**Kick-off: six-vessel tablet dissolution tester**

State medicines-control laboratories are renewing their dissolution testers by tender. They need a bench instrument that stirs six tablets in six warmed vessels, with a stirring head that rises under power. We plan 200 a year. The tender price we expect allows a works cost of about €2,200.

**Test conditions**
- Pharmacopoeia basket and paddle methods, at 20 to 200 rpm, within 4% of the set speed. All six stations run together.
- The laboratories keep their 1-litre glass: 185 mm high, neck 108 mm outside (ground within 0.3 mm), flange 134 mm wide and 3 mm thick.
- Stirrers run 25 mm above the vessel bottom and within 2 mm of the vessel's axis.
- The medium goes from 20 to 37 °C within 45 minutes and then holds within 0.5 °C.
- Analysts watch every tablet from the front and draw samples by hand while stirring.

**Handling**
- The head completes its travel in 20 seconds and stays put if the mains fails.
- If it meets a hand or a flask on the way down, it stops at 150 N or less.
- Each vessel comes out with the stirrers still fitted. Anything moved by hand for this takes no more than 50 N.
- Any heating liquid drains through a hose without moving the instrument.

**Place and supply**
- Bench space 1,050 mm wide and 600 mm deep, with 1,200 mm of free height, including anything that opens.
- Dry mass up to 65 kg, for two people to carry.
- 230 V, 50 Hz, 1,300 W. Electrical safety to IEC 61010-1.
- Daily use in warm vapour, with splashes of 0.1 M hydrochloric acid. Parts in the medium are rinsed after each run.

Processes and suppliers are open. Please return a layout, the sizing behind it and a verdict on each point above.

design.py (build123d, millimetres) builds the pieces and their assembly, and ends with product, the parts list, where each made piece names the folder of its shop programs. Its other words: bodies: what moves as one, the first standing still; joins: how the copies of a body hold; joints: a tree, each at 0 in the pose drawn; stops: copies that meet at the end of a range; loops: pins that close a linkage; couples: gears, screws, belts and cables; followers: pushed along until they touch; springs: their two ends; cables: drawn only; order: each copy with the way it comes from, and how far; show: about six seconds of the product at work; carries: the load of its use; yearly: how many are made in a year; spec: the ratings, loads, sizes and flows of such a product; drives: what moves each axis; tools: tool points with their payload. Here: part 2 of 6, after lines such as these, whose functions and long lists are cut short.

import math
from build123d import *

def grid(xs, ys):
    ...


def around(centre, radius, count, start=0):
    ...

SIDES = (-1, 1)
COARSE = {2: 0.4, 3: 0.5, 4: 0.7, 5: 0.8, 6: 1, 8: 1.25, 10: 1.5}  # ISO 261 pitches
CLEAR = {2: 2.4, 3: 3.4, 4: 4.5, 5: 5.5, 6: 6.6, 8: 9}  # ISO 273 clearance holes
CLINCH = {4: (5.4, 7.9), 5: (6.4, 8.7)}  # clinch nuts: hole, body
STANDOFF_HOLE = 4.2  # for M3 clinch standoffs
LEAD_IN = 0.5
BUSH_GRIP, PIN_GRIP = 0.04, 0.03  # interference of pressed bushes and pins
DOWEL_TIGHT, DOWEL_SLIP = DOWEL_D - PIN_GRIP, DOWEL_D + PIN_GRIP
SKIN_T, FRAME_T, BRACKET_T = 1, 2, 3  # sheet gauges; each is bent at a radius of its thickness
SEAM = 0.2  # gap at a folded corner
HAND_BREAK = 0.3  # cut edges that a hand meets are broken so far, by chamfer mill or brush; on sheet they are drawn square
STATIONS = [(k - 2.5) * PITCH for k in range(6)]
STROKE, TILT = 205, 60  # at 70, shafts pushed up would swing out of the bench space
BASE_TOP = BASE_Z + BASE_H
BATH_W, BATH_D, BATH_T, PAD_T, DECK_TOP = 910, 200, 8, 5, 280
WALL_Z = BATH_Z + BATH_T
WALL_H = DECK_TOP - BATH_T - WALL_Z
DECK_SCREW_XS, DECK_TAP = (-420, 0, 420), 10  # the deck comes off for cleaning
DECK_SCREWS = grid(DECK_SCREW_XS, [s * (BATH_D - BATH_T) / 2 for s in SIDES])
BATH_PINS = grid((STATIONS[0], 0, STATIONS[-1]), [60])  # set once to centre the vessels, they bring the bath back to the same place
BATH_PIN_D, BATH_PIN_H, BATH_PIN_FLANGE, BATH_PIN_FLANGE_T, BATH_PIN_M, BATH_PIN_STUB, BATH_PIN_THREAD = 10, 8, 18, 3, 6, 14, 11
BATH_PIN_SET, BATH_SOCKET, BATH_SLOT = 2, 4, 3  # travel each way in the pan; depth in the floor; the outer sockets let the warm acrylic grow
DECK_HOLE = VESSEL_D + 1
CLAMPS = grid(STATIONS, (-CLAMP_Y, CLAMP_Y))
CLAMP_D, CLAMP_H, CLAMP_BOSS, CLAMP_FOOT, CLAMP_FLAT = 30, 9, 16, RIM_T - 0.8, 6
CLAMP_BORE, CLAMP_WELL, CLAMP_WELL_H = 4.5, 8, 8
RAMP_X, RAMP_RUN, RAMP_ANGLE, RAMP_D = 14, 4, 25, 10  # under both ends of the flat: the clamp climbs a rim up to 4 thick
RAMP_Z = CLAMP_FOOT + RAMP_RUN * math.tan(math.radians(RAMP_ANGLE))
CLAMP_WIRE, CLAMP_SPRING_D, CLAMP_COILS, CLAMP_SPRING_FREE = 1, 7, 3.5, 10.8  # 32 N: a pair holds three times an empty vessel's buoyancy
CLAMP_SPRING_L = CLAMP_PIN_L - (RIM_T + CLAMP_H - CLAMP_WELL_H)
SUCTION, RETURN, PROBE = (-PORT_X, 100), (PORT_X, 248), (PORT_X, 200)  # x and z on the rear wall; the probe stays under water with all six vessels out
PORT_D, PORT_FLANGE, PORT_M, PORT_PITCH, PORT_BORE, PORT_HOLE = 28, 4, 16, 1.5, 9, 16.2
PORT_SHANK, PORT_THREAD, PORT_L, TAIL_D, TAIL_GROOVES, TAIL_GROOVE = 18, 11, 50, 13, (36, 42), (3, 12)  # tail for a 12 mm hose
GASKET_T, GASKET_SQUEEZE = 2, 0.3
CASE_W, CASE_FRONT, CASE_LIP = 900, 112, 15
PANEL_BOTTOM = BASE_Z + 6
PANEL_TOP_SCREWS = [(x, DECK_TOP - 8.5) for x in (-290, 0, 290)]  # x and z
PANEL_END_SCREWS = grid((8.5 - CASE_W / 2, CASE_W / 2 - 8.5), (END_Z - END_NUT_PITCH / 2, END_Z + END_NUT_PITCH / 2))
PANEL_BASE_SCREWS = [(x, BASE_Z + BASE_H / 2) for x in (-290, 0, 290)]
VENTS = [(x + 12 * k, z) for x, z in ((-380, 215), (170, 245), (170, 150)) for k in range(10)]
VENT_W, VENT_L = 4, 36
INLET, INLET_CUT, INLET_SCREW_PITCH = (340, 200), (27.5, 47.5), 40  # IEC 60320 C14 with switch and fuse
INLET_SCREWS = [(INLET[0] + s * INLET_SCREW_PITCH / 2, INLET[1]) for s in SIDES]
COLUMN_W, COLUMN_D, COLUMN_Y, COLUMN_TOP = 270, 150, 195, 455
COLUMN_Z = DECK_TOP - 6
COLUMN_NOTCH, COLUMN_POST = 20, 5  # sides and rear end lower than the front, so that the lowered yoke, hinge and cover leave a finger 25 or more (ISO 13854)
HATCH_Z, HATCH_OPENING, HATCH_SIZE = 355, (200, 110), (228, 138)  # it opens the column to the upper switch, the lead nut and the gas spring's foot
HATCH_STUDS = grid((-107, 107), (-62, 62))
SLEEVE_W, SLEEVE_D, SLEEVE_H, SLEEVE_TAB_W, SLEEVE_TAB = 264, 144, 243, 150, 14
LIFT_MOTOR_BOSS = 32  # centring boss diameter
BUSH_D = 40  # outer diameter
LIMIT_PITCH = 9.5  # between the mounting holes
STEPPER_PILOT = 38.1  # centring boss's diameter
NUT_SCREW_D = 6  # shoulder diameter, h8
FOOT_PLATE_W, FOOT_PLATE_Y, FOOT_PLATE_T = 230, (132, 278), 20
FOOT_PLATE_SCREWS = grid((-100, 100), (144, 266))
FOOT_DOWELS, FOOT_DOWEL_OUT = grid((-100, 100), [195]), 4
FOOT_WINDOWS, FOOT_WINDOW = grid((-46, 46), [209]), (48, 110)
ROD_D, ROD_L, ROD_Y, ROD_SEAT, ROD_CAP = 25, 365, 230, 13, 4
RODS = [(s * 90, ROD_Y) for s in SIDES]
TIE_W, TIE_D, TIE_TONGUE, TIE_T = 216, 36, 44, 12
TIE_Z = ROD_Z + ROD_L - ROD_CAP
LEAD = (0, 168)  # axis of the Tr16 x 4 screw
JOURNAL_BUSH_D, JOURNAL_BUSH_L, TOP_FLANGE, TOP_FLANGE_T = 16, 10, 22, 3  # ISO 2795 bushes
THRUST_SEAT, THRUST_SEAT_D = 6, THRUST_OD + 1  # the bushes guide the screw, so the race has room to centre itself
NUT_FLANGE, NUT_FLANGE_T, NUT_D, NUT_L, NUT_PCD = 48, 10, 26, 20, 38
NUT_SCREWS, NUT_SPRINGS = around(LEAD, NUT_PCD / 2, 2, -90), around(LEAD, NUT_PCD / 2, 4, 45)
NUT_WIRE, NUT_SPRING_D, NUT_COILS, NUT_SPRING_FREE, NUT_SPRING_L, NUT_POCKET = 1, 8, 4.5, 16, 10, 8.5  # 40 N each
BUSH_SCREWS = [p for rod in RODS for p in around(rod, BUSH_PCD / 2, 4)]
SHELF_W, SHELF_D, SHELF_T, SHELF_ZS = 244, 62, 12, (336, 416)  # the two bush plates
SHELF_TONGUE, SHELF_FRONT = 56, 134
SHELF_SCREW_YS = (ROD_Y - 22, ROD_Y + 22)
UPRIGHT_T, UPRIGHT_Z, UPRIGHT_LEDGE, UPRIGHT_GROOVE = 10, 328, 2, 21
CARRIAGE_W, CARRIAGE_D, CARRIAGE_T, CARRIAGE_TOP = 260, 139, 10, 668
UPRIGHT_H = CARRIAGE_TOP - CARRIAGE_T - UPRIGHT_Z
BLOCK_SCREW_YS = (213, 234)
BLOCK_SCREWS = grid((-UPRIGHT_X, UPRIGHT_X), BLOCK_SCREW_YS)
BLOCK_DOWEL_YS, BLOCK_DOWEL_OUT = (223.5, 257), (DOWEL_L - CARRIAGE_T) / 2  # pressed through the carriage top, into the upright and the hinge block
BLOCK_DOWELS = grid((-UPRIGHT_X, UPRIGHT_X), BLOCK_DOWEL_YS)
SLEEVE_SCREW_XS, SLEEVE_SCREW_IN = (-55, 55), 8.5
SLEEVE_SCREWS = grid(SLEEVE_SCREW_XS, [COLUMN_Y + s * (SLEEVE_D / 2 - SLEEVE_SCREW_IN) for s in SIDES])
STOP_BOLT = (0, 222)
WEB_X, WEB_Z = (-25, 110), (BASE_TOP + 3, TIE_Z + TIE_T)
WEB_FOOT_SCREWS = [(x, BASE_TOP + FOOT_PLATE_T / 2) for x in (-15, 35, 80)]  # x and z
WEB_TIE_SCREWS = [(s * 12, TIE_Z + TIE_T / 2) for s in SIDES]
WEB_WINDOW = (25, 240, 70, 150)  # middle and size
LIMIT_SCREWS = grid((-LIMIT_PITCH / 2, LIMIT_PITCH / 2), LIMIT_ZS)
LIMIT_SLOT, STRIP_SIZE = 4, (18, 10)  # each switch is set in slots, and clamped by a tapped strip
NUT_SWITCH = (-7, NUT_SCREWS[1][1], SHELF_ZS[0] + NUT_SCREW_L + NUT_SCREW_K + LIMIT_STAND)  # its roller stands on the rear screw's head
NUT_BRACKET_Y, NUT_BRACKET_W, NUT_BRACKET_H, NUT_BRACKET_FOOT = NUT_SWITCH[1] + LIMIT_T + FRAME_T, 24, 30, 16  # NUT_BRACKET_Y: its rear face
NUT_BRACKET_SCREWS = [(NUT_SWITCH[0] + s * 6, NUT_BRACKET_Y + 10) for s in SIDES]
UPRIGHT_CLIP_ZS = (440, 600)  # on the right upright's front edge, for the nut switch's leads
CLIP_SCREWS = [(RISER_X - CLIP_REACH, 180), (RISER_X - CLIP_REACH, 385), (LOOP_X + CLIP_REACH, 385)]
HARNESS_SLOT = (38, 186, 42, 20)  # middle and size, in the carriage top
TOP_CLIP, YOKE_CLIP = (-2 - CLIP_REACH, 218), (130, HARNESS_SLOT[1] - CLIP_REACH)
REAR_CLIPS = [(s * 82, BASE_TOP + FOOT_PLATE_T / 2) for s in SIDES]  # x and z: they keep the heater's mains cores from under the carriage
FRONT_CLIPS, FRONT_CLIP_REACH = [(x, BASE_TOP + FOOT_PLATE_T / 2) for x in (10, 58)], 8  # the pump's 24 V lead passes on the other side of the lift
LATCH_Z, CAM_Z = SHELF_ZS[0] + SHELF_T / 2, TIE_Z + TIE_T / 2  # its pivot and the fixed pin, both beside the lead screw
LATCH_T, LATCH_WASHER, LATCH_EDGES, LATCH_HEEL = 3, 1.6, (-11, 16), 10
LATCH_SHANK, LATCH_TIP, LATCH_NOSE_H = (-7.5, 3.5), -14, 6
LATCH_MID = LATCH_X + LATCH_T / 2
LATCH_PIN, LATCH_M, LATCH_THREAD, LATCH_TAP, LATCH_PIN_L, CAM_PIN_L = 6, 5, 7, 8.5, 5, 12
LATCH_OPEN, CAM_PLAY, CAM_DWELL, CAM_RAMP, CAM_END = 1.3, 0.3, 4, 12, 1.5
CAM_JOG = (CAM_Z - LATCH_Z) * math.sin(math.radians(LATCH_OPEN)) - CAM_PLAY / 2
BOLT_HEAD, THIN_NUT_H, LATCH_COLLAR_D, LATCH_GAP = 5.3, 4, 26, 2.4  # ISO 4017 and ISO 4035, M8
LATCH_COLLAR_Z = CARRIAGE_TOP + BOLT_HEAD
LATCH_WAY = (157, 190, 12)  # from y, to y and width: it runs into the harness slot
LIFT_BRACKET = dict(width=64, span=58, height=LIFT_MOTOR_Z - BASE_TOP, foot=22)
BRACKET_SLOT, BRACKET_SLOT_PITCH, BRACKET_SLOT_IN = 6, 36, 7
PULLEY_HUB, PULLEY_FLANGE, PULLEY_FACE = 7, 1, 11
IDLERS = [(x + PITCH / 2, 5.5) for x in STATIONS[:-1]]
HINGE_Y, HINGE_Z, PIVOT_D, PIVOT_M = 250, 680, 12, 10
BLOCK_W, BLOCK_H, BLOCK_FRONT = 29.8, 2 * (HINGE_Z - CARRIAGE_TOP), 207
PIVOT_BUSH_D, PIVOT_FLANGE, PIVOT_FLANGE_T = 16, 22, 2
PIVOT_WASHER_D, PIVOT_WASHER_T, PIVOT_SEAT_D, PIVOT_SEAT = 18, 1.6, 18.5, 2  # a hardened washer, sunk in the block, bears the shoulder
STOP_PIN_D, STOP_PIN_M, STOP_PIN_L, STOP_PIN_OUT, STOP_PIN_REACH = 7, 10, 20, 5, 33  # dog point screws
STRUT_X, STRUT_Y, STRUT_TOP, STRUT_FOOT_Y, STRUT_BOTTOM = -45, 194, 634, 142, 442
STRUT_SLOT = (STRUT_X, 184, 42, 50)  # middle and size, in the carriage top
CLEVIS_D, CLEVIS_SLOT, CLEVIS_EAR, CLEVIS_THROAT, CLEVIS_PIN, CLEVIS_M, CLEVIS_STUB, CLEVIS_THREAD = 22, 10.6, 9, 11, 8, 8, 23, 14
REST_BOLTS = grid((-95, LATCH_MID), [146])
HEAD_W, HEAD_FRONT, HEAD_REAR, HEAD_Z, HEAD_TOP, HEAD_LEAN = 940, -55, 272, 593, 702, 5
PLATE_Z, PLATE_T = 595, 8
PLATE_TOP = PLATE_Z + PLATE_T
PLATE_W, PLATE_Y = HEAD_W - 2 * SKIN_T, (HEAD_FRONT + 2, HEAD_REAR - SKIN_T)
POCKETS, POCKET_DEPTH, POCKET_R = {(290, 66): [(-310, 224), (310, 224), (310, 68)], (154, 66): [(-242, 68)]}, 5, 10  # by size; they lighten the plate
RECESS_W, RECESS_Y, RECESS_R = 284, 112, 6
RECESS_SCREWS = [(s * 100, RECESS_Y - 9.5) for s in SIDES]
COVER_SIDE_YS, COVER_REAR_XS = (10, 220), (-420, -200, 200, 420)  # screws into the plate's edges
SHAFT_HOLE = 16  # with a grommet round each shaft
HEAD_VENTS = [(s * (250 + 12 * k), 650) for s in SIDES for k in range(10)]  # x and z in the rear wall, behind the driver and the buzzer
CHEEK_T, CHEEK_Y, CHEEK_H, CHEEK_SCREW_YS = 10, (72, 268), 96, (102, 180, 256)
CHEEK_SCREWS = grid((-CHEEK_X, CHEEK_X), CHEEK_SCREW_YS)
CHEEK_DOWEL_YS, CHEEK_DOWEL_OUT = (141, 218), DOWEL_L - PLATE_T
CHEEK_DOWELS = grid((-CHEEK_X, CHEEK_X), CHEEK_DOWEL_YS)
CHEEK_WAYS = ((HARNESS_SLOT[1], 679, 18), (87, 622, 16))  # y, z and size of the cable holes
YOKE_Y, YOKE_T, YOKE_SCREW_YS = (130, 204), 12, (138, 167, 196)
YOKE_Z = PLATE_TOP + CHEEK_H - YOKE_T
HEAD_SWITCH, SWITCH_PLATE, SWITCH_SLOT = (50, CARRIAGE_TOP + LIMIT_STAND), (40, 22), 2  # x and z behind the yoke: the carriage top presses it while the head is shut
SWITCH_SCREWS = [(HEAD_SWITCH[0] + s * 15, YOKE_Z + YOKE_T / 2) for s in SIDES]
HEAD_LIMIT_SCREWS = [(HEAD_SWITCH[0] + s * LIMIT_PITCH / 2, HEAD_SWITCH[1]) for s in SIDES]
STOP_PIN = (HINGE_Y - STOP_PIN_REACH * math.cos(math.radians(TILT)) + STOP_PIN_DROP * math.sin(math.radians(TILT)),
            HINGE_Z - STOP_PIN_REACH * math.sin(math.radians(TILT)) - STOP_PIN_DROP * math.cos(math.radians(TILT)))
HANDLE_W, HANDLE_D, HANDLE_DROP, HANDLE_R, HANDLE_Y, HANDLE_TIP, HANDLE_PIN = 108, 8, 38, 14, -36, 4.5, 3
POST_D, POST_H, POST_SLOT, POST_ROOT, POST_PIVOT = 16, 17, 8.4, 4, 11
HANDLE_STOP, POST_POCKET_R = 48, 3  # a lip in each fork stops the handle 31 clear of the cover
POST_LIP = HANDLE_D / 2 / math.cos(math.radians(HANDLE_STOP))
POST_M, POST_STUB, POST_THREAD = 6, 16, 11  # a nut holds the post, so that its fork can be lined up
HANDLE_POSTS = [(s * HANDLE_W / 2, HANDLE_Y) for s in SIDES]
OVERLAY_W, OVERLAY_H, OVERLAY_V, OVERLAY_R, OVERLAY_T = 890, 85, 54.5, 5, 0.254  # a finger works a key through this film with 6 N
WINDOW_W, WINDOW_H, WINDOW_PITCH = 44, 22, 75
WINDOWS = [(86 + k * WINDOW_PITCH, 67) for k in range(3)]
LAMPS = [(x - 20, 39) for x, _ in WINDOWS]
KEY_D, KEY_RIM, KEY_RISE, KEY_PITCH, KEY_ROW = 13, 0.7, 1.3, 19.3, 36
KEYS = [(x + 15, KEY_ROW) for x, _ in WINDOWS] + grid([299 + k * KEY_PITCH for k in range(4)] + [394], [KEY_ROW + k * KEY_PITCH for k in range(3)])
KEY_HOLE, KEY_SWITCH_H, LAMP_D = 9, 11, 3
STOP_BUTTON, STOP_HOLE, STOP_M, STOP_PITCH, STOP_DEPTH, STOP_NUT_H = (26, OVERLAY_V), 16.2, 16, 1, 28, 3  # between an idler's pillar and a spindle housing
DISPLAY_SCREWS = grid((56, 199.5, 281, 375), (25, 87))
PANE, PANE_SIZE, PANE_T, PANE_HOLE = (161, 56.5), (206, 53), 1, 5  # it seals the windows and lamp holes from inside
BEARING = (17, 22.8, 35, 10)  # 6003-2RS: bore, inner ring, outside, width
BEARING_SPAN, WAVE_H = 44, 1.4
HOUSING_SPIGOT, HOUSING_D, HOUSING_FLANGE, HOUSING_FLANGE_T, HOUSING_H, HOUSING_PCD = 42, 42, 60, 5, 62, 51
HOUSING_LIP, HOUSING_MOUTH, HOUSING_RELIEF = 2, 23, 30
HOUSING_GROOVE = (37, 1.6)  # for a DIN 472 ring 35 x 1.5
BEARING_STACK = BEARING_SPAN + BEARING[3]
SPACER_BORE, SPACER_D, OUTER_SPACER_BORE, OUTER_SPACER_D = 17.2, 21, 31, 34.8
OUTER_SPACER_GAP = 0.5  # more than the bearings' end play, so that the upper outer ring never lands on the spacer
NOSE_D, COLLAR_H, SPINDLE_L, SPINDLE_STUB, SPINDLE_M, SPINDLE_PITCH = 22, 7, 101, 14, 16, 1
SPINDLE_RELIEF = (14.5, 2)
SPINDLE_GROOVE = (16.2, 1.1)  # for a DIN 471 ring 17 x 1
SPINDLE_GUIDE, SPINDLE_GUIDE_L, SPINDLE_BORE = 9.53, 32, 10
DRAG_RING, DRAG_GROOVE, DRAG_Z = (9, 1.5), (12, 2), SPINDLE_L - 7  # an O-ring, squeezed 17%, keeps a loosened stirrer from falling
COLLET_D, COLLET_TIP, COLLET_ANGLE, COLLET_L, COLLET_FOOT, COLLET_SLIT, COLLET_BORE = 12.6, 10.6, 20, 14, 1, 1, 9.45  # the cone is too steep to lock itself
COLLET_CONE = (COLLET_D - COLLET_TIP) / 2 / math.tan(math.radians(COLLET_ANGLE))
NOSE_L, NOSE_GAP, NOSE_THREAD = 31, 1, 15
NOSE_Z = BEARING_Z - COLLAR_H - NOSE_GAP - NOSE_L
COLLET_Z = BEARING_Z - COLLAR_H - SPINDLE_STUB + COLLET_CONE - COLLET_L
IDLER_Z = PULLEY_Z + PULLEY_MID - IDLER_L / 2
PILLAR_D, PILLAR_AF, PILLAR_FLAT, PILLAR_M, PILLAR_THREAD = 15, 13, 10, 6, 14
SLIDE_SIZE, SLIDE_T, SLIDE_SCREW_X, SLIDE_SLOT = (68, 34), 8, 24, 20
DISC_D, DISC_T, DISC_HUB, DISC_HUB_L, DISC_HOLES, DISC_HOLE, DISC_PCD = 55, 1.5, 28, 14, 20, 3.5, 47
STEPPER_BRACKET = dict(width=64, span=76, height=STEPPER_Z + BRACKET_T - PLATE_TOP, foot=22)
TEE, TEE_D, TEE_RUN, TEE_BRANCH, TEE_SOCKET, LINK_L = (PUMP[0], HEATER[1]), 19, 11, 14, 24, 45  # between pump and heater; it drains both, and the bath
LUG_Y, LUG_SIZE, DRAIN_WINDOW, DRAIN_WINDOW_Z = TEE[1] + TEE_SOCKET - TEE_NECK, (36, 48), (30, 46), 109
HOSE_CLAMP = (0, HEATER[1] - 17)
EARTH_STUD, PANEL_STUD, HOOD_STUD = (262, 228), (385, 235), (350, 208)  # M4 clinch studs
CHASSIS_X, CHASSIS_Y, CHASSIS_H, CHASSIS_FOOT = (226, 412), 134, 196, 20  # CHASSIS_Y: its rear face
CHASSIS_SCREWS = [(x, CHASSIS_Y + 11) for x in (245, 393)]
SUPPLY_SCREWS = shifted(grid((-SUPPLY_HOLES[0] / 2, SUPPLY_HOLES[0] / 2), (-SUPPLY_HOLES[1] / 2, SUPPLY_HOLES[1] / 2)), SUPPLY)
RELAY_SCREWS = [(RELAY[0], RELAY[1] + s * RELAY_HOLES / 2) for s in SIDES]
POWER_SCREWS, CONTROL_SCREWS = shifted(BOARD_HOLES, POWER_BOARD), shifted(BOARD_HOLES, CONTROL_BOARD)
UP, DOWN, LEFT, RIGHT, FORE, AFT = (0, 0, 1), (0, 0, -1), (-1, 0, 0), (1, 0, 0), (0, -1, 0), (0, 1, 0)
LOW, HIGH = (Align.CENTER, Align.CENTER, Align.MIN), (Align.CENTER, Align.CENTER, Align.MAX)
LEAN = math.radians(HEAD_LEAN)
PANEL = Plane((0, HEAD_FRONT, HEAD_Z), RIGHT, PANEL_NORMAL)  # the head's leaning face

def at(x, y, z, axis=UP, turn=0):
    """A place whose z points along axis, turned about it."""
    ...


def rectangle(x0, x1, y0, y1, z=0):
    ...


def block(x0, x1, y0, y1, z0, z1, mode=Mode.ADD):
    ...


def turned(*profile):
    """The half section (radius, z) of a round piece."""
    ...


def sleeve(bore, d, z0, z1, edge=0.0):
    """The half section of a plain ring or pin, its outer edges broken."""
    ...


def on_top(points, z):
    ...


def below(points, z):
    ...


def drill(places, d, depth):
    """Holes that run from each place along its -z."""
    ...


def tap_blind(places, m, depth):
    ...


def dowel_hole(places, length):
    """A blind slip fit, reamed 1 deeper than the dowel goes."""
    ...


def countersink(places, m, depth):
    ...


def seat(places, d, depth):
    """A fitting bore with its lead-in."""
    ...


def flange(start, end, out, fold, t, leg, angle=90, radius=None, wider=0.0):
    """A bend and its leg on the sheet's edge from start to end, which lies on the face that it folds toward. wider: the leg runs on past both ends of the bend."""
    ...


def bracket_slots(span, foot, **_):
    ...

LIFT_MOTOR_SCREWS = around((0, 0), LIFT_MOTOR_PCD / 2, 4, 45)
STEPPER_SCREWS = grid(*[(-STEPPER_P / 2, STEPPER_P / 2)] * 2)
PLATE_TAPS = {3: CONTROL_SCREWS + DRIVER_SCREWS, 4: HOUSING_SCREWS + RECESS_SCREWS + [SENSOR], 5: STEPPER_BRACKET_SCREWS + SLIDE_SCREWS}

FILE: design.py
def make_rear_panel():
    """Drawn in x and the height above the bench."""
    with BuildPart() as panel:
        with BuildSketch():
            with Locations((0, (DECK_TOP + PANEL_BOTTOM) / 2)):
                RectangleRounded(CASE_W, DECK_TOP - PANEL_BOTTOM, 2)
            with Locations(*VENTS):
                SlotOverall(VENT_L, VENT_W, rotation=90, mode=Mode.SUBTRACT)
            with Locations(INLET):
                RectangleRounded(*INLET_CUT, 1, mode=Mode.SUBTRACT)
            with Locations((TEE[0], DRAIN_WINDOW_Z)):
                RectangleRounded(*DRAIN_WINDOW, 3, mode=Mode.SUBTRACT)
        extrude(amount=SKIN_T)
        drill(on_top(PANEL_TOP_SCREWS + PANEL_END_SCREWS + PANEL_BASE_SCREWS, SKIN_T), CLEAR[4], SKIN_T)
        drill(on_top([PANEL_STUD], SKIN_T), 4, SKIN_T)
        drill(on_top(INLET_SCREWS, SKIN_T), CLEAR[3], SKIN_T)
    return panel.part


def half_tube(width, depth, z0, z1):
    """The front half of a folded rectangular tube about z."""
    t = SKIN_T
    x, y = width / 2 - 2 * t, t - depth / 2
    return [Solid.make_box(2 * x, t, z1 - z0, Plane((-x, y - t, z0))), *(part for s in SIDES for part in flange((s * x, y, z0), (s * x, y, z1), (s, 0, 0), AFT, t, depth / 2 - 2 * t))]


def make_column_front():
    height = COLUMN_TOP - COLUMN_Z
    with BuildPart() as half:
        add(half_tube(COLUMN_W, COLUMN_D, 0, height))
        block(-COLUMN_W, COLUMN_W, COLUMN_POST - COLUMN_D / 2, 1, height - COLUMN_NOTCH, height, Mode.SUBTRACT)
    return half.part


def make_column_rear():
    wall = Plane((0, -COLUMN_D / 2, HATCH_Z - COLUMN_Z), RIGHT, FORE)
    with BuildPart() as half:
        add(half_tube(COLUMN_W, COLUMN_D, 0, COLUMN_TOP - COLUMN_NOTCH - COLUMN_Z))
        with BuildSketch(wall):
            RectangleRounded(*HATCH_OPENING, 10)
        extrude(amount=-SKIN_T, mode=Mode.SUBTRACT)
        drill([wall.location * Pos(*point) for point in HATCH_STUDS], 3, SKIN_T)
    return half.part


def make_hatch():
    with BuildPart() as hatch:
        with BuildSketch():
            RectangleRounded(*HATCH_SIZE, 6)
        extrude(amount=SKIN_T)
        drill(on_top(HATCH_STUDS, SKIN_T), CLEAR[3], SKIN_T)
    return hatch.part


def make_sleeve_half():
    """It hangs by its tab from the carriage top, which is z = 0."""
    t = SKIN_T
    y = t - SLEEVE_D / 2
    with BuildPart() as half:
        add(half_tube(SLEEVE_W, SLEEVE_D, -SLEEVE_H, -t))
        add(flange((-SLEEVE_TAB_W / 2, y, -t), (SLEEVE_TAB_W / 2, y, -t), UP, AFT, t, SLEEVE_TAB - 2 * t))
        drill(on_top([(x, SLEEVE_SCREW_IN - SLEEVE_D / 2) for x in SLEEVE_SCREW_XS], t), CLEAR[4], t)
    return half.part


# ---------------------------------------------------------------- bath

def make_bath_pad():
    with BuildPart() as pad:
        with BuildSketch():
            RectangleRounded(BATH_W, BATH_D, 2)
        extrude(amount=PAD_T)
        drill(on_top(BATH_PINS, PAD_T), BATH_PIN_FLANGE + 3 * BATH_PIN_SET, PAD_T)
    return pad.part


def make_bath_pin():
    """Its flange lies on the pan, which is z = 0."""
    rim, r = BATH_PIN_FLANGE / 2, BATH_PIN_D / 2 - 0.05
    with BuildPart() as pin:
        revolve(turned(*stub(BATH_PIN_M, BATH_PIN_STUB), (rim, 0), (rim, BATH_PIN_FLANGE_T), (r, BATH_PIN_FLANGE_T), (r, BATH_PIN_H - 1), (r - 1, BATH_PIN_H), (0, BATH_PIN_H)), Axis.Z)
    return pin.part


def make_bath_floor():
    with BuildPart() as floor:
        Box(BATH_W, BATH_D, BATH_T, align=LOW)
        with BuildSketch():
            with Locations(BATH_PINS[1]):
                Circle(BATH_PIN_D / 2)
            with Locations(*BATH_PINS[::2]):
                SlotCenterToCenter(BATH_SLOT, BATH_PIN_D)
        extrude(amount=BATH_SOCKET, mode=Mode.SUBTRACT)
    return floor.part


DECK_TAPS = [at(x, WALL_H / 2, BATH_T / 2, AFT) for x in DECK_SCREW_XS]


def make_bath_front():
    with BuildPart() as wall:
        Box(BATH_W, WALL_H, BATH_T, align=LOW)
        tap_blind(DECK_TAPS, 3, DECK_TAP)
    return wall.part


BATH_PORTS = [(x, z - WALL_Z - WALL_H / 2) for x, z in (SUCTION, RETURN, PROBE)]


def make_bath_rear():
    with BuildPart() as wall:
        Box(BATH_W, WALL_H, BATH_T, align=LOW)
        tap_blind(DECK_TAPS, 3, DECK_TAP)
        drill(on_top(BATH_PORTS, BATH_T), PORT_HOLE, BATH_T)
    return wall.part


def make_bath_end():
    with BuildPart() as wall:
        Box(BATH_D - 2 * BATH_T, WALL_H, BATH_T, align=LOW)
    return wall.part


def make_deck():
    with BuildPart() as deck:
        Box(BATH_W, BATH_D, BATH_T, align=LOW)
        seat(on_top(grid(STATIONS, [0]), BATH_T), DECK_HOLE, BATH_T)
        drill(on_top(CLAMPS, BATH_T), 3, BATH_T)
        drill(on_top(DECK_SCREWS, BATH_T), CLEAR[3], BATH_T)
    return deck.part


def make_vessel_clamp():
    """It overhangs the vessel's rim; half a turn brings its flat to the rim and frees it."""
    r, top, bore, well = CLAMP_D / 2, CLAMP_FOOT + CLAMP_H, CLAMP_BORE / 2, CLAMP_WELL / 2
    with BuildPart() as clamp:
        revolve(turned((bore, 0), (CLAMP_BOSS / 2, 0), (CLAMP_BOSS / 2, CLAMP_FOOT), (r - 1, CLAMP_FOOT), (r, CLAMP_FOOT + 1), (r, top - 1), (r - 1, top),
                       (well, top), (well, top - CLAMP_WELL_H), (bore, top - CLAMP_WELL_H)), Axis.Z)
        block(-r, r, CLAMP_FLAT, r, 0, top, Mode.SUBTRACT)
        drill([Pos(s * RAMP_X, CLAMP_FLAT, RAMP_Z) * Rot(RAMP_ANGLE, 0, 0) for s in SIDES], RAMP_D, CLAMP_H)
    return clamp.part


def make_clamp_spring():
    with BuildPart() as spring:
        revolve(sleeve(CLAMP_SPRING_D - 2 * CLAMP_WIRE, CLAMP_SPRING_D, 0, CLAMP_SPRING_L), Axis.Z)
    return spring.part


def make_port():
    """A bulkhead fitting with a hose tail; the flange's sealing face is z = 0."""
    r, m, tail, (width, root) = PORT_D / 2, PORT_M / 2, TAIL_D / 2, TAIL_GROOVE
    grooves = [p for z in TAIL_GROOVES for p in ((tail, z), (root / 2, z), (root / 2, z + width), (tail, z + width))]
    with BuildPart() as port:
        revolve(turned((PORT_BORE / 2, -PORT_FLANGE), (r - 1, -PORT_FLANGE), (r, 1 - PORT_FLANGE), (r, 0), (m, 0), (m, PORT_SHANK - 1.5), (tail, PORT_SHANK),
                       *grooves, (tail, PORT_L - 3), (tail - 1, PORT_L), (PORT_BORE / 2, PORT_L)), Axis.Z)
    return port.part


def make_port_gasket():
    with BuildPart() as gasket:
        revolve(sleeve(PORT_HOLE, PORT_D, 0, GASKET_T), Axis.Z)
    return gasket.part


# ---------------------------------------------------------------- lift

FOOT_CLIP_HOLES = [at(x, y, z - BASE_TOP, way) for clips, y, way in zip((FRONT_CLIPS, REAR_CLIPS), FOOT_PLATE_Y, (FORE, AFT)) for x, z in clips]


def make_foot_plate():
    t = FOOT_PLATE_T
    with BuildPart() as plate:
        with BuildSketch():
            with Locations((0, sum(FOOT_PLATE_Y) / 2)):
                RectangleRounded(FOOT_PLATE_W, FOOT_PLATE_Y[1] - FOOT_PLATE_Y[0], 4)
            with Locations(*FOOT_WINDOWS):
                RectangleRounded(*FOOT_WINDOW, 12, mode=Mode.SUBTRACT)
        extrude(amount=t)
        seat(on_top(RODS, t), ROD_D, ROD_SEAT)
        drill(on_top(RODS, t), CLEAR[8], t)
        seat(on_top([LEAD], t), THRUST_SEAT_D, THRUST_SEAT)
        seat(on_top([LEAD], t - THRUST_SEAT), JOURNAL_BUSH_D, t)
        for m, points in ((5, [HOSE_CLAMP]), (6, FOOT_PLATE_SCREWS), (8, [STOP_BOLT])):
            drill(on_top(points, t), m, t)
        tap_blind([at(x, FOOT_PLATE_Y[0], z - BASE_TOP, FORE) for x, z in WEB_FOOT_SCREWS], 5, 12)
        tap_blind(FOOT_CLIP_HOLES, 4, 8)
        drill(on_top(FOOT_DOWELS, t), DOWEL_TIGHT, t)
    return plate.part


def tee(width, depth, x, tongue, front):
    """A beam across the rods with a tongue toward the front."""
    with BuildSketch() as outline:
        with Locations((0, ROD_Y)):
            Rectangle(width, depth)
        with Locations((x, (front + ROD_Y) / 2)):
            Rectangle(tongue, ROD_Y - front)
        fillet([v for v in outline.vertices() if abs(abs(v.X - x) - tongue / 2) < 0.01 and v.Y > front + 1], 8)
        fillet(outline.vertices().group_by(Axis.Y)[0], 3)
    return outline.sketch


CAM_HOLE, LATCH_HOLE = at(TIE_TONGUE / 2, LEAD[1], CAM_Z - TIE_Z, RIGHT), at(SHELF_TONGUE / 2, LEAD[1], LATCH_Z - SHELF_ZS[0], RIGHT)


def make_top_tie():
    with BuildPart() as tie:
        extrude(tee(TIE_W, TIE_D, LEAD[0], TIE_TONGUE, FOOT_PLATE_Y[0]), amount=TIE_T)
        seat([at(x, y, 0, DOWN) for x, y in RODS], ROD_D, ROD_CAP)
        countersink(on_top(RODS, TIE_T), 8, TIE_T)
        seat([at(*LEAD, 0, DOWN)], JOURNAL_BUSH_D, TIE_T)
        tap_blind([at(x, FOOT_PLATE_Y[0], z - TIE_Z, FORE) for x, z in WEB_TIE_SCREWS], 5, 12)
        tap_blind([CAM_HOLE], LATCH_M, LATCH_TAP)
    return tie.part


SHELF_END_HOLES = [at(s * SHELF_W / 2, y, SHELF_T / 2, (s, 0, 0)) for s in SIDES for y in SHELF_SCREW_YS]


def bush_seats():
    seat(on_top(RODS, SHELF_T), BUSH_D, SHELF_T)
    drill(on_top(BUSH_SCREWS, SHELF_T), 5, SHELF_T)
    tap_blind(SHELF_END_HOLES, 5, 14)


def make_lower_bush_plate():
    with BuildPart() as plate:
        extrude(tee(SHELF_W, SHELF_D, LEAD[0], SHELF_TONGUE, SHELF_FRONT), amount=SHELF_T)
        bush_seats()
        drill(on_top([LEAD], SHELF_T), NUT_D + 0.5, SHELF_T)
        drill(on_top(NUT_SCREWS, SHELF_T), NUT_SCREW_D + 0.2, SHELF_T)
        drill(below(NUT_SPRINGS, 0), NUT_POCKET, NUT_SPRING_L)
        drill(on_top(NUT_BRACKET_SCREWS, SHELF_T), 4, SHELF_T)
        tap_blind([LATCH_HOLE], LATCH_M, LATCH_TAP)
    return plate.part


def make_nut_spring():
    with BuildPart() as spring:
        revolve(sleeve(NUT_SPRING_D - 2 * NUT_WIRE, NUT_SPRING_D, 0, NUT_SPRING_L), Axis.Z)
    return spring.part


def make_switch_bracket():
    """It stands on z = 0, on the lower bush plate, and carries the nut's switch."""
    t, (x, _, z), y = FRAME_T, NUT_SWITCH, NUT_BRACKET_Y
    x0, x1 = x - NUT_BRACKET_W / 2, x + NUT_BRACKET_W / 2
    with BuildPart() as bracket:
        block(x0, x1, y - t, y, 2 * t, NUT_BRACKET_H)
        fillet(bracket.edges().filter_by(Axis.Y).group_by(Axis.Z)[-1], 3)
        add(flange((x0, y, 2 * t), (x1, y, 2 * t), DOWN, AFT, t, NUT_BRACKET_FOOT - t))
        with BuildSketch(Plane((x, y, z - SHELF_ZS[0] - SHELF_T), RIGHT, FORE)):
            with GridLocations(LIMIT_PITCH, 0, 2, 1):
                SlotCenterToCenter(LIMIT_SLOT, CLEAR[2], rotation=90)
        extrude(amount=t, mode=Mode.SUBTRACT)
        drill(on_top(NUT_BRACKET_SCREWS, t), CLEAR[4], t)
    return bracket.part


def make_upper_bush_plate():
    with BuildPart() as plate:
        extrude(tee(SHELF_W, SHELF_D, STRUT_X, CLEVIS_D + 6, STRUT_FOOT_Y - CLEVIS_D / 2 - 3), amount=SHELF_T)
        bush_seats()
        drill(on_top([(STRUT_X, STRUT_FOOT_Y)], SHELF_T), CLEAR[CLEVIS_M], SHELF_T)
    return plate.part


UPRIGHT_GROOVES = [z - UPRIGHT_Z for z in SHELF_ZS]
UPRIGHT_SCREWS = grid([z + SHELF_T / 2 for z in UPRIGHT_GROOVES], [y - ROD_Y for y in SHELF_SCREW_YS])
UPRIGHT_CLIP_HOLES = [at(z - UPRIGHT_Z, -SHELF_D / 2, UPRIGHT_T / 2, FORE) for z in UPRIGHT_CLIP_ZS]


def make_upright(side):
    """A side of the carriage, lying along x with its inner face up; the bush plates sit on the ledges of its grooves."""
    t = UPRIGHT_T
    with BuildPart() as upright:
        extrude(rectangle(0, UPRIGHT_H, -SHELF_D / 2, SHELF_D / 2), amount=t)
        for x in UPRIGHT_GROOVES:
            block(x, x + UPRIGHT_GROOVE, -SHELF_D, SHELF_D, t - UPRIGHT_LEDGE, t, Mode.SUBTRACT)
        countersink([at(x, y, 0, DOWN) for x, y in UPRIGHT_SCREWS], 5, t)
        tap_blind([at(UPRIGHT_H, side * (y - ROD_Y), t / 2, RIGHT) for y in BLOCK_SCREW_YS], 5, 18)
        dowel_hole([at(UPRIGHT_H, side * (y - ROD_Y), t / 2, RIGHT) for y in BLOCK_DOWEL_YS], BLOCK_DOWEL_OUT)
        if side > 0:
            tap_blind(UPRIGHT_CLIP_HOLES, 4, 10)
    return upright.part


def make_carriage_top():
    t, (y0, y1, way) = CARRIAGE_T, LATCH_WAY
    with BuildPart() as top:
        with BuildSketch():
            with Locations((0, COLUMN_Y)):
                RectangleRounded(CARRIAGE_W, CARRIAGE_D, 3)
            for x, y, width, depth in (STRUT_SLOT, HARNESS_SLOT):
                with Locations((x, y)):
                    RectangleRounded(width, depth, 8, mode=Mode.SUBTRACT)
            with Locations((LATCH_MID, (y0 + y1) / 2)):
                SlotOverall(y1 - y0, way, rotation=90, mode=Mode.SUBTRACT)
        extrude(amount=t)
        drill(on_top(BLOCK_SCREWS, t), CLEAR[5], t)
        drill(on_top(BLOCK_DOWELS, t), DOWEL_TIGHT, t)
        drill(on_top(SLEEVE_SCREWS + [TOP_CLIP], t), 4, t)
    return top.part


def make_tilt_latch():
    """Drawn hooked, about its pivot, with x rearward. Its weight opens it and the slot's ramp shuts it, so a latch that sticks stays hooked."""
    (front, rear), cam, wall = LATCH_EDGES, CAM_Z - LATCH_Z, (LATCH_PIN + CAM_PLAY) / 2
    foot, end = cam - CAM_DWELL - wall, cam + STROKE + wall + CAM_END
    shoulder, hook = (z - LATCH_Z for z in (CARRIAGE_TOP - CARRIAGE_T - 1, LATCH_COLLAR_Z + LATCH_T + LATCH_GAP))
    (throat, back), top = LATCH_SHANK, hook + LATCH_NOSE_H
    with BuildPart() as latch:
        with BuildSketch() as outline:
            Polygon((front, -LATCH_HEEL), (rear, -LATCH_HEEL), (rear, shoulder), (back, shoulder), (back, top), (LATCH_TIP, top), (LATCH_TIP, hook), (throat, hook),
                    (throat, shoulder), (front, shoulder), align=None)
            fillet(outline.vertices(), 1)
        extrude(amount=LATCH_T)
        with BuildSketch() as slot:
            Polygon((-wall - CAM_JOG, foot), (wall, foot), (wall, end), (-wall, end), (-wall, cam + CAM_DWELL + CAM_RAMP), (-wall - CAM_JOG, cam + CAM_DWELL), align=None)
            fillet(slot.vertices(), 2.5)
        extrude(amount=LATCH_T, mode=Mode.SUBTRACT)
        drill([at(0, 0, LATCH_T)], LATCH_PIN + 0.2, LATCH_T)
    return latch.part


def make_latch_collar():
    with BuildPart() as collar:
        with BuildSketch():
            Circle(LATCH_COLLAR_D / 2)
        extrude(amount=LATCH_T)
        drill([at(0, 0, LATCH_T)], 8.4, LATCH_T)
    return collar.part


BLOCK_DOWEL_HOLES = [at(y - HINGE_Y, -BLOCK_H / 2, 0, FORE) for y in BLOCK_DOWEL_YS]

def make_hinge_block():
    """Its origin is on the hinge axis, which runs along its z; its x points rearward."""
    r = BLOCK_H / 2
    with BuildPart() as hinge:
        with BuildSketch() as outline:
            with Locations(((BLOCK_FRONT - HINGE_Y + r) / 2, 0)):
                Rectangle(HINGE_Y + r - BLOCK_FRONT, BLOCK_H)
            fillet(outline.vertices().group_by(Axis.X)[-1].sort_by(Axis.Y)[-1], r)
        extrude(amount=BLOCK_W / 2, both=True)
        chamfer(hinge.faces().filter_by(Plane.XY).edges(), LEAD_IN)  # it leads the head's bushes on
        dowel_hole(BLOCK_DOWEL_HOLES, BLOCK_DOWEL_OUT)
        drill([at(0, 0, BLOCK_W / 2)], PIVOT_M, BLOCK_W)
        drill([at(0, 0, BLOCK_W / 2), at(0, 0, -BLOCK_W / 2, DOWN)], PIVOT_SEAT_D, PIVOT_SEAT)  # in both faces, as it serves both sides
        drill([at(y - HINGE_Y, r, 0, AFT) for y in BLOCK_SCREW_YS], CLEAR[5], BLOCK_H)
    return hinge.part


def make_column_web():
    """Drawn in x and the height above the bench: it stays the top tie and carries the limit switches and the harness."""
    with BuildPart() as web:
        with BuildSketch():
            with Locations((sum(WEB_X) / 2, sum(WEB_Z) / 2)):
                RectangleRounded(WEB_X[1] - WEB_X[0], WEB_Z[1] - WEB_Z[0], 3)
            with Locations(WEB_WINDOW[:2]):
                RectangleRounded(*WEB_WINDOW[2:], 10, mode=Mode.SUBTRACT)
            with Locations(*LIMIT_SCREWS):
                SlotCenterToCenter(LIMIT_SLOT, CLEAR[2], rotation=90, mode=Mode.SUBTRACT)
        extrude(amount=FRAME_T)
        drill(on_top(WEB_FOOT_SCREWS + WEB_TIE_SCREWS, FRAME_T), CLEAR[5], FRAME_T)
        drill(on_top(CLIP_SCREWS, FRAME_T), CLINCH[4][0], FRAME_T)
        drill(on_top(FRONT_CLIPS, FRAME_T), CLEAR[4], FRAME_T)
    return web.part


def make_switch_strip():
    with BuildPart() as strip:
        with BuildSketch():
            RectangleRounded(*STRIP_SIZE, 2)
        extrude(amount=FRAME_T)
        drill([at(s * LIMIT_PITCH / 2, 0, FRAME_T) for s in SIDES], 2, FRAME_T)
    return strip.part


def motor_bracket(width, span, height, foot):
    """A hat that stands on z = 0; it slides along x in its slots to tension the chain or belt."""
    t = BRACKET_T
    x, y = width / 2, span / 2 - 2 * t
    extrude(rectangle(-x, x, -y, y, height), amount=-t)
    for s in SIDES:
        add(flange((-x, s * y, height - t), (x, s * y, height - t), (0, s, 0), DOWN, t, height - 4 * t))
        add(flange((-x, s * span / 2, 2 * t), (x, s * span / 2, 2 * t), DOWN, (0, s, 0), t, foot - t))


def bracket_slot_sketch(size):
    with BuildSketch() as slots:
        with Locations(*bracket_slots(**size)):
            SlotCenterToCenter(BRACKET_SLOT, CLEAR[5])
    return slots.sketch


def make_lift_bracket():
    top = LIFT_BRACKET["height"]
    with BuildPart() as bracket:
        motor_bracket(**LIFT_BRACKET)
        extrude(bracket_slot_sketch(LIFT_BRACKET), amount=BRACKET_T, mode=Mode.SUBTRACT)
        drill(on_top([(0, 0)], top), LIFT_MOTOR_BOSS + 0.3, BRACKET_T)
        drill(on_top(LIFT_MOTOR_SCREWS, top), CLEAR[5], BRACKET_T)
    return bracket.part


def make_stepper_bracket():
    top = STEPPER_BRACKET["height"]
    with BuildPart() as bracket:
        motor_bracket(**STEPPER_BRACKET)
        extrude(bracket_slot_sketch(STEPPER_BRACKET), amount=BRACKET_T, mode=Mode.SUBTRACT)
        drill(on_top([(0, 0)], top), STEPPER_PILOT + 0.3, BRACKET_T)
        drill(on_top(STEPPER_SCREWS, top), CLEAR[4], BRACKET_T)
    return bracket.part


def make_chassis():
    """It stands on z = 0, carries the supply, relay and power board, and cools the relay."""
    t, (x0, x1) = FRAME_T, CHASSIS_X
    with BuildPart() as chassis:
        block(x0, x1, CHASSIS_Y - t, CHASSIS_Y, 2 * t, CHASSIS_H)
        fillet(chassis.edges().filter_by(Axis.Y).group_by(Axis.Z)[-1], 3)
        add(flange((x0, CHASSIS_Y, 2 * t), (x1, CHASSIS_Y, 2 * t), DOWN, AFT, t, CHASSIS_FOOT - t))
        for points, d in ((SUPPLY_SCREWS, CLEAR[3]), (POWER_SCREWS, STANDOFF_HOLE), (RELAY_SCREWS, CLINCH[4][0])):
            drill([at(x, CHASSIS_Y, z - BASE_TOP, AFT) for x, z in points], d, t)
        drill(on_top(CHASSIS_SCREWS, t), CLINCH[4][0], t)
    return chassis.part


def stub(m, length):
    """The half section of a stud below z = 0, with its chamfer."""
    root = m / 2 - 0.8 * COARSE[m]
    return [(0, -length), (root, -length), (m / 2, m / 2 - root - length), (m / 2, 0)]


LOWER_CLEVIS_REACH, UPPER_CLEVIS_REACH = STRUT_BOTTOM - SHELF_ZS[1] - SHELF_T, YOKE_Z - STRUT_TOP


def fork(radius, slot, root, top, pin, pin_z):
    block(-slot / 2, slot / 2, -radius, radius, root, top, Mode.SUBTRACT)
    drill([at(radius, 0, pin_z, RIGHT)], pin, 2 * radius)


def make_lower_clevis():
    r, top = CLEVIS_D / 2, LOWER_CLEVIS_REACH + CLEVIS_EAR
    with BuildPart() as clevis:
        revolve(turned(*stub(CLEVIS_M, CLEVIS_STUB), (r, 0), (r, top - 1), (r - 1, top), (0, top)), Axis.Z)
        fork(r, CLEVIS_SLOT, LOWER_CLEVIS_REACH - CLEVIS_THROAT, top, CLEVIS_PIN, LOWER_CLEVIS_REACH)
    return clevis.part


def make_upper_clevis():
    r, top = CLEVIS_D / 2, UPPER_CLEVIS_REACH + CLEVIS_EAR
    with BuildPart() as clevis:
        revolve(sleeve(0, CLEVIS_D, 0, top, 1), Axis.Z)
        tap_blind([at(0, 0, 0, DOWN)], 6, 15)
        fork(r, CLEVIS_SLOT, UPPER_CLEVIS_REACH - CLEVIS_THROAT, top, CLEVIS_PIN, UPPER_CLEVIS_REACH)
    return clevis.part


# ---------------------------------------------------------------- head

def cover_screw_places(out):
    z = PLATE_Z + PLATE_T / 2
    return [at(s * (PLATE_W / 2 + out), y, z, (s, 0, 0)) for s in SIDES for y in COVER_SIDE_YS] + [at(x, PLATE_Y[1] + out, z, AFT) for x in COVER_REAR_XS]


def make_spindle_plate():
    t = PLATE_T
    with BuildPart() as plate:
        with BuildSketch():
            with Locations((0, sum(PLATE_Y) / 2)):
                RectangleRounded(PLATE_W, PLATE_Y[1] - PLATE_Y[0], 2)
            with Locations((0, PLATE_Y[1])):
                RectangleRounded(RECESS_W, 2 * (PLATE_Y[1] - RECESS_Y), RECESS_R, mode=Mode.SUBTRACT)
        extrude(amount=t)
        chamfer(plate.edges().filter_by(Plane.XY), HAND_BREAK)
        with BuildSketch(Plane.XY.offset(t)):
            for size, points in POCKETS.items():
                with Locations(*points):
                    RectangleRounded(*size, POCKET_R)
        extrude(amount=-POCKET_DEPTH, mode=Mode.SUBTRACT)
        seat(on_top(grid(STATIONS, [0]), t), HOUSING_SPIGOT, t)
        for m, points in PLATE_TAPS.items():
            drill(on_top(points, t), m, t)
        drill(on_top(CHEEK_SCREWS, t), CLEAR[5], t)
        drill(on_top(CHEEK_DOWELS, t), DOWEL_TIGHT, t)
        drill(on_top(HANDLE_POSTS, t), CLEAR[POST_M], t)
        countersink(below(IDLERS, 0), PILLAR_M, t)
        tap_blind([Pos(0, 0, -PLATE_Z) * place for place in cover_screw_places(0)], 4, 9)
    return plate.part


CHEEK_YOKE_SCREWS = [(y, YOKE_Z + YOKE_T / 2) for y in YOKE_SCREW_YS]


def make_cheek():
    """Drawn in y and the height above the bench, about its middle plane."""
    t = CHEEK_T
    with BuildPart() as cheek:
        with BuildSketch() as outline:
            with Locations((sum(CHEEK_Y) / 2, PLATE_TOP + CHEEK_H / 2)):
                Rectangle(CHEEK_Y[1] - CHEEK_Y[0], CHEEK_H)
            chamfer(outline.vertices().group_by(Axis.Y)[-1].sort_by(Axis.X)[0], 36)
        extrude(amount=t / 2, both=True)
        for y, z, d in CHEEK_WAYS:
            drill([at(y, z, t / 2)], d, t)
        seat([at(HINGE_Y, HINGE_Z, t / 2), at(HINGE_Y, HINGE_Z, -t / 2, DOWN)], PIVOT_BUSH_D, t)
        drill([at(*STOP_PIN, t / 2)], STOP_PIN_M, t)
        drill(on_top(CHEEK_YOKE_SCREWS, t / 2), CLEAR[5], t)
        tap_blind([at(y, PLATE_TOP, 0, FORE) for y in CHEEK_SCREW_YS], 5, 14)
        dowel_hole([at(y, PLATE_TOP, 0, FORE) for y in CHEEK_DOWEL_YS], CHEEK_DOWEL_OUT)
    return cheek.part


SWITCH_HOLES = [at(x, YOKE_Y[1], z - YOKE_Z, AFT) for x, z in SWITCH_SCREWS]


def make_yoke():
    """It ties the cheeks above the column, and carries the levelling bolts, the gas spring and the head switch."""
    with BuildPart() as yoke:
        extrude(rectangle(-RECESS_W / 2, RECESS_W / 2, *YOKE_Y), amount=YOKE_T)
        drill(on_top(REST_BOLTS, YOKE_T), 8, YOKE_T)
        drill(on_top([YOKE_CLIP], YOKE_T), 4, YOKE_T)
        countersink(on_top([(STRUT_X, STRUT_Y)], YOKE_T), 6, YOKE_T)
        tap_blind([at(s * RECESS_W / 2, y, YOKE_T / 2, (s, 0, 0)) for s in SIDES for y in YOKE_SCREW_YS], 5, 12)
        tap_blind(SWITCH_HOLES, 4, 8)
    return yoke.part


def make_switch_plate():
    """Drawn in x and the height above the bench; it is set in its slots once the head is level."""
    with BuildPart() as plate:
        with BuildSketch():
            with Locations((HEAD_SWITCH[0], YOKE_Z + YOKE_T - SWITCH_PLATE[1] / 2)):
                RectangleRounded(*SWITCH_PLATE, 2)
            with Locations(*SWITCH_SCREWS):
                SlotCenterToCenter(SWITCH_SLOT, CLEAR[4], rotation=90, mode=Mode.SUBTRACT)
        extrude(amount=FRAME_T)
        drill(on_top(HEAD_LIMIT_SCREWS, FRAME_T), 2, FRAME_T)
    return plate.part


def make_recess_wall():
    """It stands on z = 0 and shuts the belt room off from the column's recess."""
    t, x = SKIN_T, RECESS_W / 2 - 0.5
    with BuildPart() as wall:
        block(-x, x, RECESS_Y - t, RECESS_Y, 2 * t, CHEEK_H)
        add(flange((-x, RECESS_Y - t, 2 * t), (x, RECESS_Y - t, 2 * t), DOWN, FORE, t, CASE_LIP - t))
        drill(on_top(RECESS_SCREWS, t), CLEAR[4], t)
    return wall.part


def on_panel(points, out=0.0):
    return [PANEL.location * Pos(x, v, out) for x, v in points]


def make_head_cover():
    """A folded box, open below; its lower edge is z = 0."""
    t, h = SKIN_T, HEAD_TOP - HEAD_Z
    setback = 2 * t * math.tan(math.radians(90 - HEAD_LEAN) / 2)
    x, y0, y1, z = HEAD_W / 2 - 2 * t, HEAD_FRONT + h * math.tan(LEAN) + setback, HEAD_REAR - 2 * t, h - t
    down = Pos(0, 0, -HEAD_Z)
    front = lambda height: HEAD_FRONT + height * math.tan(LEAN) + (t + SEAM) / math.cos(LEAN)
    with BuildPart() as cover:
        extrude(rectangle(-x, x, y0, y1, h), amount=-t)
        add(flange((-x, y0, z), (x, y0, z), FORE, DOWN, t, h / math.cos(LEAN) - setback, 90 - HEAD_LEAN, wider=2 * t))
        for s in SIDES:
            add(flange((s * x, y0, z), (s * x, y1, z), (s, 0, 0), DOWN, t, h - 2 * t))
            with BuildSketch(Plane.YZ.offset(s * (x + t))):  # the end wall follows the leaning face
                Polygon((front(0), 0), (HEAD_REAR, 0), (HEAD_REAR, h - 2 * t), (front(h - 2 * t), h - 2 * t), align=None)
            extrude(amount=s * t, dir=RIGHT)
            add(flange((s * RECESS_W / 2, y1, z), (s * x, y1, z), AFT, DOWN, t, h - 2 * t, wider=t - SEAM))
        drill(on_top(grid(STATIONS, [0]), h), SHAFT_HOLE, t)
        drill([down * place for place in cover_screw_places(t)], CLEAR[4], t)
        with BuildSketch(Plane((0, HEAD_REAR, -HEAD_Z), RIGHT, FORE)):
            with Locations(*HEAD_VENTS):
                SlotOverall(VENT_L, VENT_W, rotation=90)
        extrude(amount=t, mode=Mode.SUBTRACT)
        with Locations(*[down * place for place in on_panel(WINDOWS)]):
            Box(WINDOW_W + 1, WINDOW_H + 1, 3 * t, mode=Mode.SUBTRACT)
        for points, d in ((KEYS, KEY_HOLE), (LAMPS, LAMP_D + 0.5), (DISPLAY_SCREWS, STANDOFF_HOLE), ([STOP_BUTTON], STOP_HOLE)):
            drill([down * place for place in on_panel(points, t)], d, 3 * t)
    return cover.part


def key_dome(lift):
    """A key on z = lift, so far outside the embossing tool's: a 45 degree rim and a shallow cap."""
    r = KEY_D / 2 - (OVERLAY_T - lift) * math.tan(math.radians(22.5))
    crown, shoulder = (0, lift + KEY_RISE), (r - KEY_RIM, lift + KEY_RIM)
    with BuildPart() as dome:
        with BuildSketch(Plane.XZ):
            with BuildLine():
                Polyline(crown, (0, lift), (r, lift), shoulder)
                TangentArc(crown, shoulder, tangent=(1, 0))
            make_face()
        revolve(axis=Axis.Z)
    return dome.part


def make_overlay():
    """Self-adhesive polycarbonate film with embossed keys, drawn in x and the distance up the face; the pane behind the cover shuts its windows."""
    outer, inner = key_dome(OVERLAY_T), key_dome(0)
    with BuildPart() as overlay:
        with BuildSketch():
            with Locations((0, OVERLAY_V)):
                RectangleRounded(OVERLAY_W, OVERLAY_H, OVERLAY_R)
            with Locations(*WINDOWS):
                RectangleRounded(WINDOW_W, WINDOW_H, 1.5, mode=Mode.SUBTRACT)
            with Locations(*LAMPS):
                Circle(LAMP_D / 2, mode=Mode.SUBTRACT)
            with Locations(STOP_BUTTON):
                Circle(STOP_HOLE / 2, mode=Mode.SUBTRACT)
        extrude(amount=OVERLAY_T)
        with Locations(*KEYS):
            add(outer)
            add(inner, mode=Mode.SUBTRACT)
    return overlay.part


def make_window_pane():
    """Drawn in x and the distance up the face; it is bonded all round each window and lamp hole."""
    with BuildPart() as pane:
        with BuildSketch():
            with Locations(PANE):
                RectangleRounded(*PANE_SIZE, 2)
        extrude(amount=PANE_T)
        drill(on_top(KEYS[:len(WINDOWS)], PANE_T), PANE_HOLE, PANE_T)
    return pane.part


def make_handle():
    """It hangs from its pivot, the x axis."""
    x = HANDLE_W / 2
    with BuildPart() as handle:
        with BuildLine(Plane.XZ):
            FilletPolyline((-x, HANDLE_TIP), (-x, -HANDLE_DROP), (x, -HANDLE_DROP), (x, HANDLE_TIP), radius=HANDLE_R)
        with BuildSketch(Plane((-x, 0, HANDLE_TIP))):
            Circle(HANDLE_D / 2)
        sweep()
        chamfer(handle.edges().group_by(Axis.Z)[-1], LEAD_IN)
        drill([at(HANDLE_W, 0, 0, RIGHT)], HANDLE_PIN + 0.2, 2 * HANDLE_W)
    return handle.part


def post_pocket():
    """The fork above the pivot, open to the rear; its front wall is the lip."""
    with BuildSketch(Plane.XY.offset(POST_ROOT)) as pocket:
        with Locations((0, POST_LIP)):
            RectangleRounded(POST_SLOT, POST_LIP + POST_D / 2 + POST_POCKET_R, POST_POCKET_R, align=(Align.CENTER, Align.MAX))
    return pocket.sketch


def make_handle_post():
    r = POST_D / 2
    with BuildPart() as post:
        revolve(turned(*stub(POST_M, POST_STUB), (r, 0), (r, POST_H - 1.5), (r - 1.5, POST_H), (0, POST_H)), Axis.Z)
        extrude(post_pocket(), amount=POST_H, mode=Mode.SUBTRACT)
        fork(r, POST_SLOT, POST_PIVOT, POST_H, HANDLE_PIN - PIN_GRIP, POST_PIVOT)
    return post.part


HOUSING_GROOVE_Z = HOUSING_LIP + BEARING_STACK + WAVE_H - 0.1


def make_spindle_housing():
    bore, body, spigot, e = BEARING[2] / 2, HOUSING_D / 2, HOUSING_SPIGOT / 2 - 0.015, LEAD_IN
    rim, top, groove, (root, width) = HOUSING_FLANGE / 2, PLATE_T + HOUSING_FLANGE_T, HOUSING_GROOVE_Z, HOUSING_GROOVE
    with BuildPart() as housing:
        revolve(turned((HOUSING_MOUTH / 2, 0), (spigot - e, 0), (spigot, e), (spigot, PLATE_T), (rim, PLATE_T), (rim, top - e), (rim - e, top), (body, top),
                       (body, HOUSING_H - e), (body - e, HOUSING_H), (bore + e, HOUSING_H), (bore, HOUSING_H - e),
                       (bore, groove + width), (root / 2, groove + width), (root / 2, groove), (bore, groove),
                       (bore, HOUSING_LIP), (HOUSING_RELIEF / 2, HOUSING_LIP), (HOUSING_RELIEF / 2, HOUSING_LIP - 0.6), (HOUSING_MOUTH / 2, HOUSING_LIP - 0.6)), Axis.Z)
        drill(on_top(around((0, 0), HOUSING_PCD / 2, 3, 30), top), CLEAR[4], HOUSING_FLANGE_T)
    return housing.part


SPINDLE_END = -COLLAR_H - SPINDLE_STUB


def make_spindle():
    """Its bearing shoulder is z = 0; the shaft is guided at the top and gripped by the collet at the foot."""
    r, collar, m, e, guide, bore = BEARING[0] / 2, NOSE_D / 2, SPINDLE_M / 2, LEAD_IN, SPINDLE_GUIDE / 2, SPINDLE_BORE / 2
    (root, width), (neck, relief), step = SPINDLE_GROOVE, SPINDLE_RELIEF, SPINDLE_L - SPINDLE_GUIDE_L
    with BuildPart() as spindle:
        revolve(turned((COLLET_D / 2, SPINDLE_END), (m - 0.7, SPINDLE_END), (m, SPINDLE_END + 0.7), (m, -COLLAR_H - relief), (neck / 2, -COLLAR_H - relief), (neck / 2, -COLLAR_H),
                       (collar - e, -COLLAR_H), (collar, e - COLLAR_H), (collar, 0), (r, 0),
                       (r, BEARING_STACK), (root / 2, BEARING_STACK), (root / 2, BEARING_STACK + width), (r, BEARING_STACK + width), (r, SPINDLE_L - e), (r - e, SPINDLE_L),
                       (guide, SPINDLE_L), (guide, step), (bore, step), (bore, SPINDLE_END + COLLET_CONE * (COLLET_D - SPINDLE_BORE) / (COLLET_D - COLLET_TIP))), Axis.Z)
        disc(DRAG_GROOVE[0], DRAG_Z, DRAG_Z + DRAG_GROOVE[1], mode=Mode.SUBTRACT)
    return spindle.part


SPACER_L = BEARING_SPAN - BEARING[3]


def make_bearing_spacer():
    with BuildPart() as spacer:
        revolve(sleeve(SPACER_BORE, SPACER_D, 0, SPACER_L, 0.3), Axis.Z)
    return spacer.part


def make_outer_spacer():
    """A little shorter than the inner one, so that the wave spring preloads the bearings."""
    with BuildPart() as spacer:
        revolve(sleeve(OUTER_SPACER_BORE, OUTER_SPACER_D, 0, SPACER_L - OUTER_SPACER_GAP, 0.3), Axis.Z)
    return spacer.part


def make_collet():
    """The nose drives it into the spindle's cone, which closes its slit."""
    r, tip, bore = COLLET_D / 2, COLLET_TIP / 2, COLLET_BORE / 2
    with BuildPart() as collet:
        revolve(turned((bore, 0), (r - COLLET_FOOT, 0), (r, COLLET_FOOT), (r, COLLET_L - COLLET_CONE), (tip, COLLET_L), (bore, COLLET_L)), Axis.Z)
        block(0, COLLET_D, -COLLET_SLIT / 2, COLLET_SLIT / 2, 0, COLLET_L, Mode.SUBTRACT)
    return collet.part


NOSE_SEAT = COLLET_Z - NOSE_Z + SPINDLE_BORE / 2 - (COLLET_D / 2 - COLLET_FOOT)  # where its 45 degree cone leaves the bore


def make_nose():
    r, e, bore, core, m = NOSE_D / 2, LEAD_IN, SPINDLE_BORE / 2, (SPINDLE_M - SPINDLE_PITCH) / 2, SPINDLE_M / 2
    with BuildPart() as nose:
        revolve(turned((bore, 0), (r - e, 0), (r, e), (r, NOSE_L - e), (r - e, NOSE_L), (m, NOSE_L), (m, NOSE_L - NOSE_THREAD), (core, NOSE_L - NOSE_THREAD),
                       (core, NOSE_SEAT + core - bore), (bore, NOSE_SEAT)), Axis.Z)
    return nose.part


IDLER_PILLAR_H, TENSIONER_PILLAR_H = IDLER_Z - PLATE_TOP, IDLER_Z - PLATE_TOP - SLIDE_T


def make_pillar(height):
    r = PILLAR_D / 2
    with BuildPart() as pillar:
        revolve(turned((0, 0), (r - LEAD_IN, 0), (r, LEAD_IN), (r, height - 2), (r - 2, height), (0, height)), Axis.Z)
        tap_blind([at(0, 0, 0, DOWN)], PILLAR_M, PILLAR_THREAD)
        tap_blind([at(0, 0, height)], 5, 10)
        for s in SIDES:  # spanner flats
            block(s * PILLAR_AF / 2, s * PILLAR_D, -r, r, height - PILLAR_FLAT, height, Mode.SUBTRACT)
    return pillar.part


def make_tensioner_slide():
    with BuildPart() as slide:
        with BuildSketch():
            RectangleRounded(*SLIDE_SIZE, 4)
            with Locations((-SLIDE_SCREW_X, 0), (SLIDE_SCREW_X, 0)):
                SlotCenterToCenter(SLIDE_SLOT, 6, rotation=90, mode=Mode.SUBTRACT)
        extrude(amount=SLIDE_T)
        countersink([at(0, 0, 0, DOWN)], PILLAR_M, SLIDE_T)
    return slide.part


def make_speed_disc():
    bore, hub, r = BEARING[0] / 2 + 0.015, DISC_HUB / 2, DISC_D / 2
    with BuildPart() as disc:
        revolve(turned((bore + LEAD_IN, 0), (hub, 0), (hub, DISC_HUB_L), (r, DISC_HUB_L), (r, DISC_HUB_L + DISC_T), (bore, DISC_HUB_L + DISC_T), (bore, LEAD_IN)), Axis.Z)
        drill(on_top(around((0, 0), DISC_PCD / 2, DISC_HOLES), DISC_HUB_L + DISC_T), DISC_HOLE, DISC_T)
        drill([at(hub, 0, PULLEY_HUB / 2, RIGHT)], 4, hub)
    return disc.part
